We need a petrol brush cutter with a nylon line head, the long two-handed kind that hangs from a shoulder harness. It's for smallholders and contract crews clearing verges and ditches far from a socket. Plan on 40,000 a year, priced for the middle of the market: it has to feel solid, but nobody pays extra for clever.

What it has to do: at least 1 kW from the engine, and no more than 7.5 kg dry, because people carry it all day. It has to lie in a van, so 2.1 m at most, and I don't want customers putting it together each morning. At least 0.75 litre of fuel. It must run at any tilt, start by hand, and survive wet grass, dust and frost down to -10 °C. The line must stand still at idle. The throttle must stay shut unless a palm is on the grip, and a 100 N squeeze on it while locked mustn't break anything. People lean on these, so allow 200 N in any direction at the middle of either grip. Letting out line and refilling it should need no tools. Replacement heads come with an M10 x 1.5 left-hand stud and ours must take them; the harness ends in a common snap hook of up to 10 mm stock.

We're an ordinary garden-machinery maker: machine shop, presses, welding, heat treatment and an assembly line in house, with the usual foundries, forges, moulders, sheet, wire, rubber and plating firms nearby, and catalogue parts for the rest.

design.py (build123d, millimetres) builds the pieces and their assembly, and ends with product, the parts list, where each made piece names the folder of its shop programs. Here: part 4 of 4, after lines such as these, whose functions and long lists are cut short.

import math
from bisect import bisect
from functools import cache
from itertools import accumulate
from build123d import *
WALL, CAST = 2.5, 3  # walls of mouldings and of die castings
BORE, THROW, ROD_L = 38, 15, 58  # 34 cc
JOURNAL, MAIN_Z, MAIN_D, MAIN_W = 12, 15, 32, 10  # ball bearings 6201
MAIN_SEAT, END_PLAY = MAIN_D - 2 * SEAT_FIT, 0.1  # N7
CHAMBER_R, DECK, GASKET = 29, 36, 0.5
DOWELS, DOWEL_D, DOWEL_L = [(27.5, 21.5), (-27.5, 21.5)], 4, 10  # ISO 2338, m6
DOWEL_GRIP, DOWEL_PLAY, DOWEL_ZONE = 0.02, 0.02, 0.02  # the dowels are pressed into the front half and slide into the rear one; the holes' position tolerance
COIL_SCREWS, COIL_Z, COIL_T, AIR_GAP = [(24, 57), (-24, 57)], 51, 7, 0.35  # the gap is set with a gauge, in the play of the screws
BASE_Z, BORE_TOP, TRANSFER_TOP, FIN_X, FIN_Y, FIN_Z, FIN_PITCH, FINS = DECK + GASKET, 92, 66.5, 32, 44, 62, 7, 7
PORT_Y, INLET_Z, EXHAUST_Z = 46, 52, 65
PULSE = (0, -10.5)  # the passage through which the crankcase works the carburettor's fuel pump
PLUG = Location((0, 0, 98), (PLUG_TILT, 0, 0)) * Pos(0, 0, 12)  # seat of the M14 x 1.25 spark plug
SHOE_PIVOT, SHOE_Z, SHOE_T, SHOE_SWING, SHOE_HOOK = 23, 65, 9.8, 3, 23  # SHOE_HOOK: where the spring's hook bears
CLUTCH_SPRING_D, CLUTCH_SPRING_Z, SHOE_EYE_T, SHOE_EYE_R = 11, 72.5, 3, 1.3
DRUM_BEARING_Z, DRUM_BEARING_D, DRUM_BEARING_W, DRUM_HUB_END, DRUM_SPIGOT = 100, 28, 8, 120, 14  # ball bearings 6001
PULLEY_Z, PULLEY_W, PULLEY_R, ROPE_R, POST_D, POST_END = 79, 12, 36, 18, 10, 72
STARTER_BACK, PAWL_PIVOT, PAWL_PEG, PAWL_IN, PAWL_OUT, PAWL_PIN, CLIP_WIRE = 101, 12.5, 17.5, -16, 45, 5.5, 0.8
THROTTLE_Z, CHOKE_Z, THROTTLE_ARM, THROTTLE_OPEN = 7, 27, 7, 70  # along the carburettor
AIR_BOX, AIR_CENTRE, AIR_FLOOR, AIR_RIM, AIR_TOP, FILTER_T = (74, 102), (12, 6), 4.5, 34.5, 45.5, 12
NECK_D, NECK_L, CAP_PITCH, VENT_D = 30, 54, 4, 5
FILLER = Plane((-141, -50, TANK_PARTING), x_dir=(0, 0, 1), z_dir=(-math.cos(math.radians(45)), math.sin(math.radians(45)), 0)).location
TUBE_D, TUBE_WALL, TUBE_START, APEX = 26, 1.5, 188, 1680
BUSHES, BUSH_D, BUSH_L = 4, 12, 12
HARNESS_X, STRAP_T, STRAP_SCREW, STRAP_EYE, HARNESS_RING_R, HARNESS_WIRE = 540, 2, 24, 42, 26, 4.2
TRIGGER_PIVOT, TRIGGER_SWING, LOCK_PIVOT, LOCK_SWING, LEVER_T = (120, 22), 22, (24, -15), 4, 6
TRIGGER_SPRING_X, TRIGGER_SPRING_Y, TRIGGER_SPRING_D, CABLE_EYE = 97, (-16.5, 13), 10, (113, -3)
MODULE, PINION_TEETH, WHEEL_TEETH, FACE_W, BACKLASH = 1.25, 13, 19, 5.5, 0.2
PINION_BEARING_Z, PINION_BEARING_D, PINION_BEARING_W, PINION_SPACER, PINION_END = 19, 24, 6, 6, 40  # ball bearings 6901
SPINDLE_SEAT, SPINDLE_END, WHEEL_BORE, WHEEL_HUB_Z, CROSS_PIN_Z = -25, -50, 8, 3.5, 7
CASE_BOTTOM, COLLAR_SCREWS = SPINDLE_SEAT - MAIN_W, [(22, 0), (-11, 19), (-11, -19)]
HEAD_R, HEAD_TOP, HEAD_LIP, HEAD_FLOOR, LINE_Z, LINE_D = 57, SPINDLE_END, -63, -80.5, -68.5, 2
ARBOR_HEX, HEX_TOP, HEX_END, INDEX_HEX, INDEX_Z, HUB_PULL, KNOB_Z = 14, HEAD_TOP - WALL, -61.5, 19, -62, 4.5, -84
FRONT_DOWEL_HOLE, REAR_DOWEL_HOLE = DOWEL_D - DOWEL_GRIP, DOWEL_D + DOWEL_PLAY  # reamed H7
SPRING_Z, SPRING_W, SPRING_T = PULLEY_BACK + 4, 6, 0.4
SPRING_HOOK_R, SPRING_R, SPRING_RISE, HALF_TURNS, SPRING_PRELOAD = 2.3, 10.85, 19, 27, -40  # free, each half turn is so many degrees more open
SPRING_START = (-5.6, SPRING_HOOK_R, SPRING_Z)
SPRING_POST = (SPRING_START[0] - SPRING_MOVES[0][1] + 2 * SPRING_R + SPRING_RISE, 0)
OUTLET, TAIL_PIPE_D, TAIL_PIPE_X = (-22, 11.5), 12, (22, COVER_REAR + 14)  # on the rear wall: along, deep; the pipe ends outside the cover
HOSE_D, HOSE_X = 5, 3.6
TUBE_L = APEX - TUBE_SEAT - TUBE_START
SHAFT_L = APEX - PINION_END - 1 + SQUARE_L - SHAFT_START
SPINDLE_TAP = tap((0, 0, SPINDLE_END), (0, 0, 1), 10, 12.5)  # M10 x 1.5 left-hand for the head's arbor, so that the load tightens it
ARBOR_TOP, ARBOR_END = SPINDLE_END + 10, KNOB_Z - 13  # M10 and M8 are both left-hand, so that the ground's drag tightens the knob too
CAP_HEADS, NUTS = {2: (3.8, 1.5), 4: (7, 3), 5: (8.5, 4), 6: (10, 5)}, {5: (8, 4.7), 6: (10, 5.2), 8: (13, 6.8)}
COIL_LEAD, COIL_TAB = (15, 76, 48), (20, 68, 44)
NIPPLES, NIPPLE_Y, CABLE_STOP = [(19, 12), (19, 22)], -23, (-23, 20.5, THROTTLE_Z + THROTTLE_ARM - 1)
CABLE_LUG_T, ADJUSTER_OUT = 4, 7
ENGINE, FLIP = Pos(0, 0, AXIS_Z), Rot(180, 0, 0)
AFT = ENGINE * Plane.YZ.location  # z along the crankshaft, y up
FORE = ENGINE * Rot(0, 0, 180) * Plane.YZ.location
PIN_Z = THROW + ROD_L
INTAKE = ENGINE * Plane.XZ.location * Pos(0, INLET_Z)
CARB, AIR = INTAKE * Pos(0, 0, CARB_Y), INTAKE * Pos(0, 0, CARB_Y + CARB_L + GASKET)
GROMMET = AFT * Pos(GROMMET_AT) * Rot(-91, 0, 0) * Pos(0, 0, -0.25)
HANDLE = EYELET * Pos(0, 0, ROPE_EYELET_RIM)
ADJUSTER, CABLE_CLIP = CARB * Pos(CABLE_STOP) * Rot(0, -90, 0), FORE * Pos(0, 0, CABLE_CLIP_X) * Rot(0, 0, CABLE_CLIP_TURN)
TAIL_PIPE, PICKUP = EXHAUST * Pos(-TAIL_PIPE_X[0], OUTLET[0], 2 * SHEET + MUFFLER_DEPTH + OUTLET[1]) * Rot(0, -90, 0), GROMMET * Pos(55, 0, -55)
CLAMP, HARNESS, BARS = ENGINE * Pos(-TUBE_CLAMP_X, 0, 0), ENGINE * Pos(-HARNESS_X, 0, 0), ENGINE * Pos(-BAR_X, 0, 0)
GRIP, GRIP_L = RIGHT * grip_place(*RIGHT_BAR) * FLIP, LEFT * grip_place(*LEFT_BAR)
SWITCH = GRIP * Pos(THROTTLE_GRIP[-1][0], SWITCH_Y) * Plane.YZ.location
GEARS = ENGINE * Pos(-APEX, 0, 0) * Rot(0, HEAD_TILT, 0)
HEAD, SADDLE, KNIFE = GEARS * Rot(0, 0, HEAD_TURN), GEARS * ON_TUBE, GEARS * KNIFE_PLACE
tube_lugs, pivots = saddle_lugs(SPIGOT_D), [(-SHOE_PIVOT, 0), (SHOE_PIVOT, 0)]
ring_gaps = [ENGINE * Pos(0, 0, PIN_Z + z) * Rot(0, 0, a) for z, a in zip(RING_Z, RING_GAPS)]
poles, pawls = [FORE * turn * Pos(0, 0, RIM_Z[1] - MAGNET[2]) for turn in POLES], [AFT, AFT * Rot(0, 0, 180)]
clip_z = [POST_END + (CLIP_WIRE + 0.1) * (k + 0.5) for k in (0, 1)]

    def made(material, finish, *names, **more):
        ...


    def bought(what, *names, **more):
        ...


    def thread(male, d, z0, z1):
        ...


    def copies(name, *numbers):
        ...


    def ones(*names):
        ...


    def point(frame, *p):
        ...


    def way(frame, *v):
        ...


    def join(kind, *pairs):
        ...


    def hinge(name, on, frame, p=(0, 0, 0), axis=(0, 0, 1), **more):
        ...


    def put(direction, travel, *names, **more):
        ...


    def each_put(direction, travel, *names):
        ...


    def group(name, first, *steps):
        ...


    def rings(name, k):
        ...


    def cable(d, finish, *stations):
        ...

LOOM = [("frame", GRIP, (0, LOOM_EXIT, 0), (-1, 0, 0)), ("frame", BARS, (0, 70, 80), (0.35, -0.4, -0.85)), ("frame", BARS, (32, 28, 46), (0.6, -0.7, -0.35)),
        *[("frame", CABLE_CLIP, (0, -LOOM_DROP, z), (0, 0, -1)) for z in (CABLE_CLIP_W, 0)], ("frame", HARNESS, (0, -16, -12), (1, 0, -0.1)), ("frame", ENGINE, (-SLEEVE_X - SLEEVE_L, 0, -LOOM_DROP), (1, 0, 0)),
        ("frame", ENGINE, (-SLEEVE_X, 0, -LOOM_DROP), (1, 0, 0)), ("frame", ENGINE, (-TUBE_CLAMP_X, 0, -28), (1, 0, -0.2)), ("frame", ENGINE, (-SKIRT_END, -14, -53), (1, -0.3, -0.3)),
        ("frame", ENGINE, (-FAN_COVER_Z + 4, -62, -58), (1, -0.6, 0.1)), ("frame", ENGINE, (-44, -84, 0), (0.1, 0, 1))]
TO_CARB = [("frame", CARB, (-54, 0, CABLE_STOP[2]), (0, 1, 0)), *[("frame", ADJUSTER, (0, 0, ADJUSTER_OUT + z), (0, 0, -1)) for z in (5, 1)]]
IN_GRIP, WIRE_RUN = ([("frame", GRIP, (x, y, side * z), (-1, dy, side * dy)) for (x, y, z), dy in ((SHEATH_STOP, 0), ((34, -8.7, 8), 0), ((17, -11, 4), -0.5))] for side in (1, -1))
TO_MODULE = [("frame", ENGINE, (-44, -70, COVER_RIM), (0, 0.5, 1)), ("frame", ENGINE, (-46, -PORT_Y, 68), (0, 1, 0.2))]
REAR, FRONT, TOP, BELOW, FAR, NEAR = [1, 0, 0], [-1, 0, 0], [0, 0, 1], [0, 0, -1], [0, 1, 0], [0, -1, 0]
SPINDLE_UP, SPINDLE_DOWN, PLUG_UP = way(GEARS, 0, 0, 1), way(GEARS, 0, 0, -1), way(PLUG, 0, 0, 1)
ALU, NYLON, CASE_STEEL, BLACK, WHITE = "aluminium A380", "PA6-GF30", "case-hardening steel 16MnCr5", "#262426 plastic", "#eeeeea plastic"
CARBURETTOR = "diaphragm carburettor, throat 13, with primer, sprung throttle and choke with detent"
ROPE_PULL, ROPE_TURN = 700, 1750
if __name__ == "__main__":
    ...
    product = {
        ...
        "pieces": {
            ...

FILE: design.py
            **made("alloy steel 42CrMo4", "steel", "Spindle", threads=[thread(False, 10, SPINDLE_END, SPINDLE_END + SPINDLE_TAP["tap_depth"])]),
            **made("structural steel S355", "steel", "Drum hub"),
            **made("free-cutting steel 11SMnPb30", "zinc steel", "Head arbor", threads=[thread(True, 10, ARBOR_TOP, HEAD_TOP - 1), thread(True, 8, ARBOR_END, KNOB_Z)]),
            **made("sintered steel", "steel", "Clutch shoe", "Pole shoe", "Drive flange"),
            **made("mild steel S235", "steel", "Balance block"),
            **made("steel DC01", "steel", "Clutch drum"),
            **made("steel DC01", "zinc steel", "Harness strap"),
            **made("stainless steel 304", "stainless steel", "Harness ring", "Tail pipe"),
            **made("stainless steel 430", "stainless steel", "Inner muffler shell", "Outer muffler shell", "Muffler baffle"),
            **made("aluminium 5052-H32", "aluminium", "Heat shield"),
            **made("stainless steel 420", "stainless steel", "Line knife"),
            **made("spring steel", "steel", "Clutch spring", "Trigger spring", "Head spring"),
            **made("spring steel", "steel", "Rewind spring", "Drag clip", flexible=True),
            **made("aluminium 6063-T6", "aluminium", "Shaft tube", "Right bar", "Left bar"),
            **made(NYLON, BLACK, "Fan cover", "Clutch housing", "Starter housing", "Starter handle", "Throttle grip left", "Throttle grip right",
                   "Trigger", "Interlock lever", "Head housing", "Head hub", "Spool", "Head knob"),
            **made(NYLON, WHITE, "Top cover", "Starter pulley", "Starter pawl", "Choke lever"),
            **made("PP", BLACK, "Air box", "Air box cover"),
            **made("HDPE", BLACK, "Guard"),
            **made("HDPE", WHITE, "Fuel tank"),
            **made("HDPE", "#8c8c8c plastic", "Fuel cap"),
            **made("bakelite", "brown plastic", "Intake spacer"),
            **made("card", "grey card", "Crankcase gasket", "Base gasket", "Baffle gasket", "Intake gasket"),
            **made("foam", "dark grey foam", "Air filter", "Hip sleeve"),
            **made("rubber NBR", "black rubber", "Plug surround", "Cap gasket", "Tank pad", "Tank grommet", "Bush carrier", "Left grip", "Cable clip"),
            **made("rubber NBR", "light grey rubber", "Clamp liner"),
            **bought("ISO4762 M2x6", "Choke screw"), **bought("ISO2338 4x10", "Case dowel"), **bought("ISO2338 4x28", "Trigger pin"), **bought("ISO2338 4x18", "Interlock pin"),
            **bought("ISO4762 M4x8", "Collar screw"), **bought("ISO4762 M5x10", "Locating screw"), **bought("ISO4762 M5x12", "Knife screw"), **bought("ISO4762 M5x16", "Starter screw", "Gear case screw"),
            **bought("ISO4762 M5x20", "Cylinder screw", "Module screw", "Fan cover screw"),
            **bought("ISO4762 M5x25", "Saddle screw", "Tube clamp screw"), **bought("ISO4762 M5x30", "Case screw", "Housing screw", "Grip bolt"), **bought("ISO4762 M5x60", "Muffler screw"),
            **bought("ISO4762 M6x16", "Strap screw"), **bought("ISO4762 M6x20", "Bar cap screw"), **bought("ISO4762 M6x30", "Bar clamp screw"), **bought("ISO4017 M6x10", "Grease plug"), **bought("ISO7045 M5x16", "Cover screw", "Shield screw"),
            **bought("TAPPING 3.5x16", "Grip screw"), **bought("TAPPING 4.2x13", "Pulley screw"), **bought("ISO4762 M5x80", "Intake screw"), **bought("ISO7089 M5", "Air box washer", "Guard washer"),
            **bought("ISO4032 M5", "Grip nut"), **bought("ISO4035 M5", "Adjuster nut"), **bought("ISO7040 M5", "Tube clamp nut", "Guard nut"), **bought("ISO7040 M6", "Strap nut"),
            **bought("left-hand nylon-insert nut M8 x 1.25 LH, ISO 7040", "Knob nut", material="steel", finish="zinc steel", threads=[thread(False, 8, 0, NUTS[8][1])]),
            **bought("BEARING 6201", "Main bearing inner ring", "Main bearing outer ring"), **bought("BEARING 607", "Upper bearing inner ring", "Upper bearing outer ring"),
            **bought("sealed ball bearing 6201-2RS, 12 x 32 x 10", "Lower bearing inner ring", "Lower bearing outer ring", material="bearing steel 100Cr6", finish="bright steel"),
            **bought("sealed ball bearing 6001-2RS, 12 x 28 x 8", "Rear drum bearing inner ring", "Rear drum bearing outer ring", material="bearing steel 100Cr6", finish="bright steel"),
            **bought("shielded ball bearing 6001-2Z, 12 x 28 x 8", "Front drum bearing inner ring", "Front drum bearing outer ring", material="bearing steel 100Cr6", finish="bright steel"),
            **bought("BEARING 6901", "Pinion bearing inner ring", "Pinion bearing outer ring"),
            **bought("crank-pin needle bearing with race sleeve, bore 12, outside 16, width 10", "Big end cup", "Big end needles", material="bearing steel 100Cr6", finish="bright steel", grams=2.5),
            **bought("piston-pin needle bearing with race sleeve, bore 10, outside 14, width 10", "Small end cup", "Small end needles", material="bearing steel 100Cr6", finish="bright steel", grams=2),
            **bought("rotary shaft seal 12 x 22 x 7, type A, FKM", "Shaft seal", material="rubber FKM", finish="black rubber", grams=4),
            **bought("piston ring 38 x 1.5", "Piston ring", material="cast iron", finish="blackened steel", grams=2, flexible=True),
            **bought("bore circlip DIN 472 10 x 1, groove 10.4 x 1.1", "Pin clip", material="spring steel", finish="blackened steel", grams=0.3),
            **bought("bore circlip DIN 472 24 x 1.2, groove 25.2 x 1.3", "Bore circlip", material="spring steel", finish="blackened steel", grams=1.4),
            **bought("bore circlip DIN 472 28 x 1.2, groove 29.4 x 1.3", "Drum circlip", material="spring steel", finish="blackened steel", grams=1.8),
            **bought("spacer ring 15 x 12.1 x 6", "Inner spacer", material="steel", finish="bright steel"),
            **bought("spacer ring 23.8 x 21 x 6", "Outer spacer", material="steel", finish="bright steel"),
            **bought("spacer ring 23.8 x 21 x 1.5", "Back ring", material="steel", finish="bright steel"),
            **bought("hollow dowel 8 x 5.3 x 18", "Hollow dowel", material="steel", finish="zinc steel"),
            **bought("thick washer DIN 7349 M5, 5.3 x 15 x 2", "Housing washer", material="steel", finish="zinc steel"),
            **bought("starter rope eyelet 8 x 9, rim 13", "Rope eyelet", material="steel", finish="nickel", set=True),
            **bought("cable adjuster M5 x 13", "Cable adjuster", material="brass", finish="nickel", threads=[thread(True, 5, 0, -13)]),
            **bought("grooved pin DIN 1473 1.5 x 4", "Ring peg", material="steel", finish="bright steel"),
            **bought("spacer sleeve 7 x 5.3 x 3", "Air box sleeve", material="steel", finish="zinc steel"),
            **bought("fuel tank vent valve, snap-in, for a 5 mm hole", "Tank vent", material="rubber FKM", finish="black rubber"),
            **bought("shaft circlip DIN 471 12 x 1, groove 11.5 x 1.1", "Shaft circlip", material="spring steel", finish="blackened steel", grams=0.5),
            **bought("parallel key DIN6885 A 3 x 3 x 10, steel C45", "Key", material="steel C45", finish="bright steel", grams=0.7),
            **bought("spring pin ISO 8752 3 x 12", "Cross pin", material="spring steel", finish="blackened steel", grams=0.6),
            **bought("large washer ISO 7093 M5", "Pulley washer", material="steel", finish="zinc steel", grams=1.5),
            **bought("spacer sleeve 8 x 5.3 x 45, ferritic stainless", "Muffler spacer", material="stainless steel 430", finish="stainless steel", grams=10),  # when hot, it grows no more than its screw
            **bought("sintered bronze bush 8 x 12 x 12", "Shaft bush", material="sintered bronze", finish="bronze", grams=5),
            **bought("flange nut M8, smooth, class 8, zinc plated, DIN 6923", "Crank nut", material="steel", finish="zinc steel", grams=8, threads=[thread(False, 8, 0, 8)]),
            **bought("shoulder screw 8 x 10, M6, ISO 7379, 12.9", "Shoe screw", material="alloy steel 12.9", finish="blackened steel", grams=11, threads=[thread(True, 6, -2.6, -11)]),
            **bought("spark plug M14 x 1.25, reach 9.5, short type", "Spark plug", material="steel and ceramic", finish="steel", grams=32, threads=[thread(True, 14, 0, -9.5)]),
            **bought("spark plug cap, 90 degrees", "Plug cap", material="silicone", finish="black rubber", grams=10),
            **bought("magneto ignition module, 20 kV, limiting at 9,000 rpm, with plug lead and stop terminal", "Ignition module", material="epoxy and laminated steel", finish="black plastic", grams=110),
            **bought("neodymium block magnet 10 x 5 x 10, 150 C", "Magnet", material="neodymium", finish="nickel", grams=3.8),
            **bought(CARBURETTOR, "Carburettor", material="aluminium", finish="aluminium",
                     threads=[thread(False, 5, 0, 0) | {"from": list(CABLE_STOP), "to": point(Pos(CABLE_STOP), CABLE_LUG_T, 0, 0)}]),
            **bought(CARBURETTOR, "Throttle valve", material="aluminium", finish="aluminium"),
            **bought(CARBURETTOR, "Choke valve", material="aluminium", finish="aluminium", threads=[thread(False, 2, 0, 0) | {"from": [0, -29, 0], "to": [0, -24, 0]}]),
            **bought("weighted fuel pickup filter", "Pickup filter", material="felt and brass", finish="white plastic", grams=8),
            **bought("ignition stop switch, sealed snap-in rocker, 1-pole", "Stop switch", "Stop switch rocker", material="pa66", finish="black plastic", grams=1),
            **bought("trimmer head eyelet 7", "Line eyelet", material="aluminium", finish="aluminium", grams=0.6),
            **bought("nylon trimmer line 2.0 mm, 2 x 4 m", "Line", material="PA6", finish="dark grey plastic", grams=29),
        },
        "bodies": {
            "frame": ones("Front crankcase"),
            "crank": ones("Crank half", "Crank half-2", "Crank pin", "Big end needles", "Flywheel", "Magnet", "Balance block", "Starter cup", "Clutch spring")
            + copies("Pole shoe", 1, 2, 3, 4) + [c for name in ("Main bearing inner ring", "Key", "Crank nut", "Shoe screw") for c in copies(name, 1, 2)],
            "rod": ones("Connecting rod", "Big end cup", "Small end cup"),
            "piston": ones("Piston", "Piston ring", "Piston ring-2", "Ring peg", "Ring peg-2", "Piston pin", "Pin clip", "Pin clip-2", "Small end needles"),
            "upper shoe": ["Clutch shoe-1"], "lower shoe": ["Clutch shoe-2"],
            "drum": ones("Clutch drum", "Drum hub", "Shaft circlip", "Rear drum bearing inner ring", "Front drum bearing inner ring"),
            "shaft": ones("Drive shaft", "Bevel pinion", "Inner spacer", "Shaft circlip-2") + copies("Pinion bearing inner ring", 1, 2),
            "spindle": ones("Spindle", "Bevel wheel", "Cross pin", "Drive flange", "Head arbor", "Head housing", "Line eyelet", "Line eyelet-2", "Head spring", "Head knob", "Knob nut",
                            "Lower bearing inner ring", "Upper bearing inner ring", "Shaft circlip-3"),
            "spool": ones("Head hub", "Spool", "Line"),
            "pulley": ones("Starter pulley"), **{f"{body} {k}": [f"{name}-{k}"] for body, name in (("pawl", "Starter pawl"), ("clip", "Drag clip")) for k in (1, 2)}, "rope": ones("Starter handle"),
            "trigger": ones("Trigger"), "interlock": ones("Interlock lever"), "throttle": ones("Throttle valve"), "choke": ones("Choke valve", "Choke lever", "Choke screw"),
            "stop": ones("Stop switch rocker"), "cap": ones("Fuel cap", "Cap gasket", "Tank vent"), "ring": ones("Harness ring"),
        },
        "joins": [  # screws in metal threads, the crank nuts and the grip nut also get threadlocker, which is not listed
            *join("press", ("Crank pin", "Crank half-1"), ("Crank pin", "Crank half-2"), ("Big end cup", "Connecting rod"), ("Small end cup", "Connecting rod"),
                  *[(f"{part}-{k}", case) for part in ("Main bearing outer ring", "Shaft seal") for k, case in ((1, "Front crankcase"), (2, "Rear crankcase"))],
                  *[pair for k in (1, 2) for pair in ((f"Main bearing inner ring-{k}", f"Crank half-{k}"), (f"Ring peg-{k}", "Piston"), (f"Case dowel-{k}", "Front crankcase"),
                                                      (f"Pinion bearing inner ring-{k}", "Bevel pinion"), (f"Pinion bearing outer ring-{k}", "Gear case"))],
                  *[pair for k in range(1, BUSHES + 1) for pair in ((f"Shaft bush-{k}", f"Bush carrier-{k}"), (f"Bush carrier-{k}", "Shaft tube"))],
                  *[pair for name in ("Lower bearing", "Upper bearing") for pair in zip(rings(name, 1), ("Spindle", "Gear case"))],
                  *[pair for name in ("Rear drum bearing", "Front drum bearing") for pair in zip(rings(name, 1), ("Drum hub", "Clutch housing"))],
                  ("Cross pin", "Spindle"), ("Cross pin", "Bevel wheel"), ("Hip sleeve", "Shaft tube"), ("Cable clip", "Shaft tube"), ("Left grip", "Left bar"), ("Plug cap", "Spark plug"), ("Knob nut", "Head knob")),
            *join("snap", ("Piston ring-1", "Piston"), ("Piston ring-2", "Piston"), ("Pin clip-1", "Piston"), ("Pin clip-2", "Piston"), ("Shaft circlip-1", "Drum hub"), ("Shaft circlip-2", "Bevel pinion"),
                  ("Shaft circlip-3", "Spindle"), ("Bore circlip", "Gear case"), ("Drum circlip", "Clutch housing"), ("Tank vent", "Fuel cap"), ("Air box cover", "Air box"), ("Plug surround", "Top cover"), ("Tank grommet", "Fuel tank"), ("Cap gasket", "Fuel cap")),
            *join("braze", ("Drum hub", "Clutch drum")), *join("weld", ("Inner muffler shell", "Muffler baffle"), ("Outer muffler shell", "Muffler baffle"), ("Tail pipe", "Outer muffler shell")),
            *join("stake", ("Rope eyelet", "Starter housing")),
            *join("glue", *[(name, "Flywheel") for name in ("Magnet", "Balance block", *copies("Pole shoe", 1, 2, 3, 4))]), *join("linked", ("Line", "Spool")),
            *join("clamp", ("Clutch housing", "Shaft tube"), ("Gear case", "Shaft tube")),
        ],
        "joints": [
            hinge("crank", "frame", AFT, axis=(0, 0, -1)),
            hinge("rod", "crank", AFT, (0, THROW, 0)),
            {"name": "piston", "type": "slide", "on": "frame", "moves": "piston", "at": point(ENGINE, 0, 0, PIN_Z), "axis": TOP, "range": [-2 * THROW, 0]},
            *[hinge(name, "crank", FORE, (*p, SHOE_Z + SHOE_T / 2), range=[0, SHOE_SWING]) for name, p in zip(("upper shoe", "lower shoe"), pivots)],
            hinge("drum", "frame", FORE, (0, 0, DRUM_BEARING_Z + DRUM_BEARING_W)),
            hinge("shaft", "frame", FORE, (0, 0, APEX - PINION_BEARING_Z - PINION_BEARING_W)),
            hinge("spindle", "frame", GEARS, (0, 0, CASE_BOTTOM + MAIN_W / 2)),
            {"name": "spool", "type": "turn-slide", "on": "spindle", "moves": "spool", "at": point(GEARS, 0, 0, INDEX_Z), "axis": SPINDLE_DOWN,
             "range": {"slide": [0, HUB_PULL], "turn": [0, 360]}, "after": {"spool.slide": HUB_PULL}},
            hinge("pulley", "frame", AFT, (0, 0, PULLEY_Z), (0, 0, -1), range=[0, ROPE_TURN]),
            *[hinge(f"pawl {k}", "pulley", side, (PAWL_PIVOT, 0, PULLEY_Z), range=[PAWL_IN, PAWL_OUT]) for k, side in enumerate(pawls, 1)],
            *[hinge(f"clip {k}", "pulley", AFT, (0, 0, z)) for k, z in enumerate(clip_z, 1)],
            {"name": "rope", "type": "slide", "on": "frame", "moves": "rope", "at": point(HANDLE, 0, 0, 0), "axis": way(HANDLE, 0, 0, 1), "range": [0, ROPE_PULL], "comes_out": True},
            hinge("interlock", "frame", GRIP, (*LOCK_PIVOT, 0), range=[0, LOCK_SWING]),
            hinge("trigger", "frame", GRIP, (*TRIGGER_PIVOT, 0), range=[0, TRIGGER_SWING], after={"interlock": LOCK_SWING}),
            hinge("throttle", "frame", CARB, (0, 0, THROTTLE_Z), (0, -1, 0), range=[0, THROTTLE_OPEN]),
            hinge("choke", "frame", CARB, (0, 0, CHOKE_Z), (0, -1, 0), range=[0, 75], holds_by=["Choke valve-1", "Carburettor-1"]),
            hinge("stop", "frame", SWITCH, (0, 0, 0.75), (0, 1, 0), range=[0, 22], holds_by=ones("Stop switch rocker", "Stop switch")),  # 0 stops the engine
            {"name": "cap", "type": "screw", "on": "frame", "moves": "cap", "at": point(AFT * FILLER, 0, 0, NECK_L), "axis": way(AFT * FILLER, 0, 0, 1), "pitch": CAP_PITCH, "range": [0, 720], "comes_out": True},
            hinge("ring", "frame", HARNESS, (0, 0, STRAP_EYE), (0, 1, 0), slack=True, holds_by="hand"),  # it swings freely, and hangs down unless the harness's hook lifts it
        ],
        "loops": [{"between": ["rod", "piston"], "at": point(ENGINE, 0, 0, PIN_Z), "axis": REAR},
                  *[{"between": [f"clip {k}", f"pawl {k}"], "type": "slot", "at": point(side, PAWL_PEG, 0, z), "axis": REAR, "along": FAR} for k, side, z in zip((1, 2), pawls, clip_z)]],
        "couples": [{"follows": "shaft", "drive": "drum", "ratio": 1, "between": ones("Drive shaft", "Drum hub")},
                    {"follows": "spindle", "drive": "shaft", "ratio": PINION_TEETH / WHEEL_TEETH, "between": ones("Bevel wheel", "Bevel pinion")},
                    {"follows": "throttle", "drive": "trigger", "ratio": THROTTLE_OPEN / TRIGGER_SWING, "cable": True},
                    {"follows": "pulley", "drive": "rope", "ratio": ROPE_TURN / ROPE_PULL, "cable": True}],
        "stops": [{"joint": joint, "at": value, "between": ones(*pair)} for joint, value, *pair in (
            ("upper shoe", SHOE_SWING, "Clutch shoe-1", "Clutch drum"), ("lower shoe", SHOE_SWING, "Clutch shoe-2", "Clutch drum"), ("spool.slide", 0, "Head hub", "Head housing"),
            ("spool.slide", HUB_PULL, "Head hub", "Head knob"), ("rope", 0, "Starter handle", "Rope eyelet"), ("interlock", LOCK_SWING, "Interlock lever", "Right bar"),
            ("interlock", 0, "Interlock lever", "Throttle grip left"), ("trigger", 0, "Trigger", "Throttle grip left"), ("trigger", TRIGGER_SWING, "Trigger", "Throttle grip left"))],

        "springs": [{"copy": "Rewind spring-1", "from": ["pulley", point(AFT, *SPRING_START)], "to": ["frame", point(AFT, SPRING_POST[0] + SPRING_HOOK_R, -4, SPRING_Z)]},
                    {"copy": "Clutch spring-1", "from": ["lower shoe", point(FORE, 0, -SHOE_HOOK, CLUTCH_SPRING_Z)], "to": ["upper shoe", point(FORE, 0, SHOE_HOOK, CLUTCH_SPRING_Z)]},
                    {"copy": "Trigger spring-1", "from": ["interlock", point(GRIP, TRIGGER_SPRING_X, TRIGGER_SPRING_Y[0], 0)], "to": ["trigger", point(GRIP, TRIGGER_SPRING_X, TRIGGER_SPRING_Y[1], 0)]},
                    {"copy": "Head spring-1", "from": ["spindle", point(GEARS, 0, 0, KNOB_Z)], "to": ["spool", point(GEARS, 0, 0, INDEX_Z - WALL)]}],
        "cables": [
            cable(6.5, "black plastic", *LOOM), cable(4, "black plastic", *IN_GRIP, *LOOM, *TO_CARB),  # the loom's sleeve, and in it the throttle cable's sheath
            cable(1.2, "steel", ("trigger", GRIP, (*CABLE_EYE, 0), (0, 0, 1)), ("trigger", GRIP, (*CABLE_EYE, LEVER_T / 2 + 1), (-0.2, 0, 1)), *IN_GRIP, *LOOM, *TO_CARB, ("frame", ADJUSTER, (0, 0, -6), (0, 0, -1)),
                  ("throttle", CARB * Pos(0, 0, THROTTLE_Z) * Rot(0, THROTTLE_OPEN / 2, 0), (0, CABLE_STOP[1], THROTTLE_ARM), (1, 0, -0.3))),
            *[cable(1.5, "black plastic", ("frame", SWITCH, (x, 0, -16), (-0.6, -1, -1)), ("frame", GRIP, (120, 15, -8), (-1, -0.3, 0)), ("frame", GRIP, (105, 9, -8), (-1, -1, 0)), *WIRE_RUN,
                     *LOOM, *TO_MODULE, ("frame", FORE, end, (-1, 0, 0)))
              for x, end in ((0, COIL_TAB), (5, (COIL_SCREWS[0][0] + 4, COIL_SCREWS[0][1], COIL_Z + COIL_T + 1)))],  # the switch shorts the module to the engine
            *[cable(HOSE_D, "black rubber", ("frame", *inner, (0, 0, 1)), ("frame", GROMMET, (x, 0, -6), (0, 0, 1)), ("frame", GROMMET, (x, 0, 3), (0, 0, 1)), ("frame", CARB, (nx, NIPPLE_Y + 5, nz), (0, 1, 0)))
              for (nx, nz), x, inner in zip(NIPPLES, (HOSE_X, -HOSE_X), ((PICKUP, (0, 0, 16)), (GROMMET, (-HOSE_X, 0, -14))))],  # fuel feed, on which the pickup filter hangs, and return
            cable(5, "light grey rubber", ("frame", FORE, COIL_LEAD, (1, 0, 0)), ("frame", ENGINE, (-48, -PORT_Y, 76), (0.1, -1, 0)), ("frame", ENGINE, (-30, -68, 78), (0.7, -0.7, 0)), ("frame", ENGINE, (-12, -86, 86), (0.3, -0.3, 1)),
                  ("frame", ENGINE, (-2, -73, 121), (0.1, 0.6, 0.8)), ("frame", ENGINE * PLUG, (0, -24, 40), (0, 1, 0))),
            cable(3, "white cloth", ("pulley", AFT, (0, -ROPE_R - 1.5, PULLEY_Z + PULLEY_W / 2), (-1, 0, 0)), ("frame", HANDLE, (0, 0, -4), (0, 0, 1)), ("rope", HANDLE, (0, 0, 5), (0, 0, 1))),
            *[cable(LINE_D, "dark grey plastic", ("spindle", side, (36, 0, LINE_Z), (1, 0, 0)), ("spindle", side, (HEAD_R + 4, 0, LINE_Z), (1, 0, 0)), ("spindle", side, (92, -46, LINE_Z), (0.1, -1, 0)))
              for side in (HEAD, HEAD * Rot(0, 0, 180))],
        ],
        "order": [
            group("front case", "Front crankcase", put(REAR, 40, "Shaft seal-1"), put(REAR, 10, *copies("Case dowel", 1, 2))),
            group("rear case", "Rear crankcase", put(FRONT, 40, "Shaft seal-2")),
            group("rod", "Connecting rod", put(REAR, 12, "Big end cup", "Big end needles"), put(REAR, 12, "Small end cup", "Small end needles")),
            group("crankshaft", "Crank half-1", *each_put(REAR, 25, "Crank pin", "@rod", "Crank half-2"),  # a plate between the webs backs each half while its bearing is pressed on
                  put(FRONT, 55, *rings("Main bearing", 1)), put(REAR, 55, *rings("Main bearing", 2))),
            group("piston", "Piston", *[put(way(gap, 1, 0, 0), 6, f"Ring peg-{k}") for k, gap in enumerate(ring_gaps, 1)], *each_put(TOP, 15, "Piston ring-1", "Piston ring-2")),
            group("flywheel", "Flywheel", put(FRONT, 15, *copies("Pole shoe", 1, 2, 3, 4)), put(FRONT, 15, "Magnet", "Balance block")),
            group("muffler", "Inner muffler shell", put(FAR, 50, "Muffler spacer", "Muffler spacer-2"), *each_put(FAR, 30, "Muffler baffle", "Outer muffler shell"), put(REAR, 10, "Tail pipe")),
            group("starter", "Starter housing", put(way(HANDLE, 0, 0, 1), 10, "Rope eyelet"), *each_put(FRONT, 50, "Rewind spring", "Starter pulley", "Starter pawl", "Starter pawl-2", "Drag clip-2", "Drag clip-1", "Pulley washer", "Pulley screw"),
                  put(way(HANDLE, 0, 0, 1), 20, "Starter handle"), put(FRONT, 12, *copies("Tank pad", 3, 4))),
            group("cap", "Fuel cap", put(way(AFT * FILLER, 0, 0, -1), 20, "Cap gasket"), put(way(AFT * FILLER, 0, 0, 1), 10, "Tank vent")),
            group("adjuster", "Cable adjuster", put(REAR, 12, "Adjuster nut")),
            {"group": "carburettor", "steps": [{"put": ones("Carburettor", "Throttle valve", "Choke valve")}, *each_put(BELOW, 40, "Choke lever", "Choke screw"), put(FRONT, 20, "@adjuster")]},
            group("drum", "Clutch drum", put(FRONT, 10, "Drum hub"), put(FRONT, 30, "Drum circlip"), *[put(FRONT, 30, *rings(name, 1)) for name in ("Rear drum bearing", "Front drum bearing")],
                  put(FRONT, 8, "Shaft circlip-1")),
            group("clutch housing", "Clutch housing", put(REAR, 60, "@drum")),
            *[group(f"bush {k}", f"Bush carrier-{k}", put(REAR, 16, f"Shaft bush-{k}")) for k in range(1, BUSHES + 1)],
            group("tube", "Shaft tube", *[put(side, TUBE_L / 2, f"@bush {k}") for k, side in ((2, REAR), (1, REAR), (3, FRONT), (4, FRONT))], put(REAR, 280, "Hip sleeve")),
            group("pinion", "Bevel pinion", put(REAR, 25, *rings("Pinion bearing", 1)), put(REAR, 20, "Inner spacer", "Outer spacer"), put(REAR, 20, *rings("Pinion bearing", 2)), put(REAR, 8, "Shaft circlip-2")),
            group("spindle", "Spindle", put(SPINDLE_UP, 65, *rings("Lower bearing", 1)), *each_put(SPINDLE_UP, 55, "Shaft circlip-3", "Bevel wheel"), put(NEAR, 20, "Cross pin"),
                  put(SPINDLE_UP, 10, *rings("Upper bearing", 1))),
            group("gearbox", "Gear case", put(SPINDLE_DOWN, 65, "@spindle"), *each_put(REAR, 70, "@pinion", "Back ring", "Bore circlip"), put(SPINDLE_DOWN, 40, "Anti-wrap collar"),
                  put(SPINDLE_DOWN, 15, *copies("Collar screw", 1, 2, 3)), put(FAR, 15, "Grease plug")),
            group("hanger", "Harness ring", *[{"put": [strap], "along": "Harness ring-1"} for strap in copies("Harness strap", 1, 2)],
                  put(NEAR, 15, *copies("Strap screw", 1, 2)), put(FAR, 10, *copies("Strap nut", 1, 2))),
            group("knob", "Head knob", put(SPINDLE_DOWN, 12, "Knob nut")),
            group("hub", "Spool", {"put": ["Line-1"], "in_place": "wound"}, put(SPINDLE_DOWN, 30, "Head hub")),
            group("head", "Head housing", put(SPINDLE_DOWN, 20, "Line eyelet", "Line eyelet-2"), *each_put(SPINDLE_DOWN, 50, "Head arbor", "@hub", "Head spring", "@knob")),
            group("guard", "Guard", put(way(KNIFE, -1, 0, 0), 20, "Line knife"), put(way(KNIFE, 1, 0, 0), 15, "Knife screw", "Knife screw-2"), put(way(KNIFE, -1, 0, 0), 15, *copies("Guard nut", 3, 4))),
            group("right handle", "Right bar", put(way(GRIP, 0, 0, 1), 25, "Throttle grip left"), *each_put(way(GRIP, 0, 0, -1), 25, "Trigger pin", "Interlock pin", "Trigger", "Interlock lever", "Trigger spring"),
                  put(way(GRIP, 0, 0, -1), 25, "Stop switch", "Stop switch rocker"), put(way(GRIP, 0, 0, -1), 25, "Throttle grip right"),
                  put(way(GRIP, 0, 0, -1), 35, "Grip screw", "Grip screw-2", "Grip bolt"), put(way(GRIP, 0, 0, 1), 10, "Grip nut")),
            group("left handle", "Left bar", put(way(GRIP_L, 1, 0, 0), 120, "Left grip")),
            # Both crankcase halves are warmed alike to 120 C and closed in one go: their seats open by 0.07 and slide over the bearings, so no force passes through the balls
            {"put": ["@front case"]}, *each_put(REAR, 75, "@crankshaft", "Crankcase gasket", "@rear case"), put(FRONT, 70, *copies("Case screw", 1, 2, 3, 4)),
            put(TOP, 40, "@piston"), *each_put(REAR, 40, "Piston pin", "Pin clip-2"), put(FRONT, 10, "Pin clip-1"),
            *each_put(TOP, 70, "Base gasket", "Cylinder"), put(TOP, 95, *copies("Cylinder screw", 1, 2, 3, 4)),
            put(TOP, 60, "Key-1"), {"put": ["Key-2"], "path": [[0, 0, 8], [40, 0, 0]]}, *each_put(REAR, 40, "Starter cup", "Crank nut-2"),
            *each_put(FRONT, 35, "@flywheel", "Crank nut-1", "Clutch shoe-1", "Clutch shoe-2", "Clutch spring", "Ignition module"),
            put(FRONT, 35, "Shoe screw", "Shoe screw-2", "Module screw", "Module screw-2"),
            put(REAR, 12, *copies("Tank pad", 1, 2)), put(REAR, 110, "Fuel tank"), put(REAR, 30, "@starter"), put(REAR, 45, *copies("Starter screw", 1, 2, 3, 4)),
            {"put": ["Pickup filter-1"], "path": [way(GROMMET, -55, 0, 5), way(GROMMET, 0, 0, 60)]}, put(way(GROMMET, 0, 0, 1), 60, "Tank grommet"),  # the filter hangs on its hose
            *each_put(FAR, 30, "Heat shield", "@muffler"), put(FAR, 65, "Muffler screw", "Muffler screw-2"), put(REAR, 20, "Shield screw"),
            *each_put(NEAR, 80, "Baffle gasket", "Intake spacer", "Intake gasket-1", "@carburettor", "Intake gasket-2", "Air box"),
            *[put(NEAR, 115, *copies(name, 1, 2)) for name in ("Air box sleeve", "Air box washer", "Intake screw")], *each_put(NEAR, 65, "Air filter", "Air box cover"),
            put(way(AFT * FILLER, 0, 0, 1), 16, "@cap", lead=CAP_PITCH, at=point(AFT * FILLER, 0, 0, NECK_L)),
            put(PLUG_UP, 20, "Spark plug"), put(TOP, 160, "Top cover"), put(FRONT, 20, "Cover screw", "Cover screw-2"), *each_put(PLUG_UP, 25, "Plug surround", "Plug cap"),
            put(FRONT, 10, *copies("Hollow dowel", 1, 2, 3, 4)), put(FRONT, 20, "Fan cover"), put(FRONT, 25, *copies("Fan cover screw", 1, 2, 3, 4)), put(FRONT, 20, "@clutch housing"),
            *[put(FRONT, 70, *copies(name, 1, 2, 3, 4)) for name in ("Housing washer", "Housing screw")],
            put(FRONT, 55, "@tube"), put(FRONT, SHAFT_L, "Drive shaft"), put(TOP, 25, "Tube clamp half-1"), put(BELOW, 25, "Tube clamp half-2"),
            put(TOP, 30, *copies("Tube clamp screw", 1, 2)), put(BELOW, 10, *copies("Tube clamp nut", 1, 2)),
            *each_put(FRONT, APEX - HARNESS_X, "@hanger", "Cable clip"), put(FRONT, 55, "@gearbox"), put(TOP, 25, "Locating screw", "Gear case screw", "Gear case screw-2"),
            *each_put(TOP, 25, "Clamp liner-1", "Bar clamp block"), *each_put(BELOW, 25, "Clamp liner-2", "Bar clamp base"), put(BELOW, 35, *copies("Bar clamp screw", 1, 2)),
            *each_put(TOP, 25, "@right handle", "@left handle", "Bar clamp cap"), put(TOP, 35, *copies("Bar cap screw", 1, 2, 3, 4)),
            put(BELOW, 30, "@guard"), put(TOP, 20, "Guard saddle"), put(TOP, 25, *copies("Saddle screw", 1, 2)),
            *[put(BELOW, 200, *copies(name, 1, 2)) for name in ("Guard washer", "Guard nut")],
            *each_put(SPINDLE_DOWN, 20, "Drive flange", "@head"),
        ],
        "tolerances": {name: {"datums": [[0, -CHAMBER_R - 2, GASKET / 2], [0, -MAIN_SEAT / 2, MAIN_Z + MAIN_W / 2]],  # the joint face and the bearing's seat
                              "features": [{"at": [*p, DOWEL_L / 4], "d": fit, "size": "H7", "position": DOWEL_ZONE} for p in DOWELS]}
                       for name, fit in (("Front crankcase", FRONT_DOWEL_HOLE), ("Rear crankcase", REAR_DOWEL_HOLE))},
        "spec": {"size": [1870, 385, 475], "grams": 6700, "mates": [["Head arbor-1", "M10"]],
                 "loads": [{"joint": "trigger", "newtons": 100}, {"joint": "drum", "newton_metres": 4.7}],
                 "flows": [{"of": "air", "in": point(AIR, 0, 0, AIR_FLOOR + 5), "out": point(ENGINE, 0, 12, DECK - 6), "open": {"crank": 0, "trigger": TRIGGER_SWING}, "shut": {"crank": 180}, "bore": 4},
                           {"of": "air", "in": point(INTAKE, *PULSE, PORT_Y - 2), "out": point(ENGINE, 0, 12, DECK - 6), "open": {"crank": 0}, "bore": 2},
                           {"of": "exhaust gas", "in": point(ENGINE, 0, 0, BORE_TOP + 3), "out": point(TAIL_PIPE, 0, 0, (TAIL_PIPE_X[1] - TAIL_PIPE_X[0]) / 2),
                            "open": {"crank": 180}, "shut": {"crank": 0}, "bore": 5}]},
        "show": [{"move": {"stop": 22, "pawl 1": PAWL_OUT, "pawl 2": PAWL_OUT}, "seconds": 0.4}, {"move": {"rope": ROPE_PULL * 0.6, "crank": ROPE_TURN * 0.6}, "seconds": 0.9},
                 {"move": {"pawl 1": 0, "pawl 2": 0}, "seconds": 0.1}, {"move": {"rope": 0, "crank": 1440, "interlock": LOCK_SWING}, "seconds": 0.9, "steady": True},
                 {"move": {"trigger": TRIGGER_SWING, "crank": 1800, "upper shoe": SHOE_SWING, "lower shoe": SHOE_SWING}, "seconds": 0.5, "steady": True},
                 {"move": {"crank": 4320, "drum": 2520}, "seconds": 3.2, "steady": True}],
    }
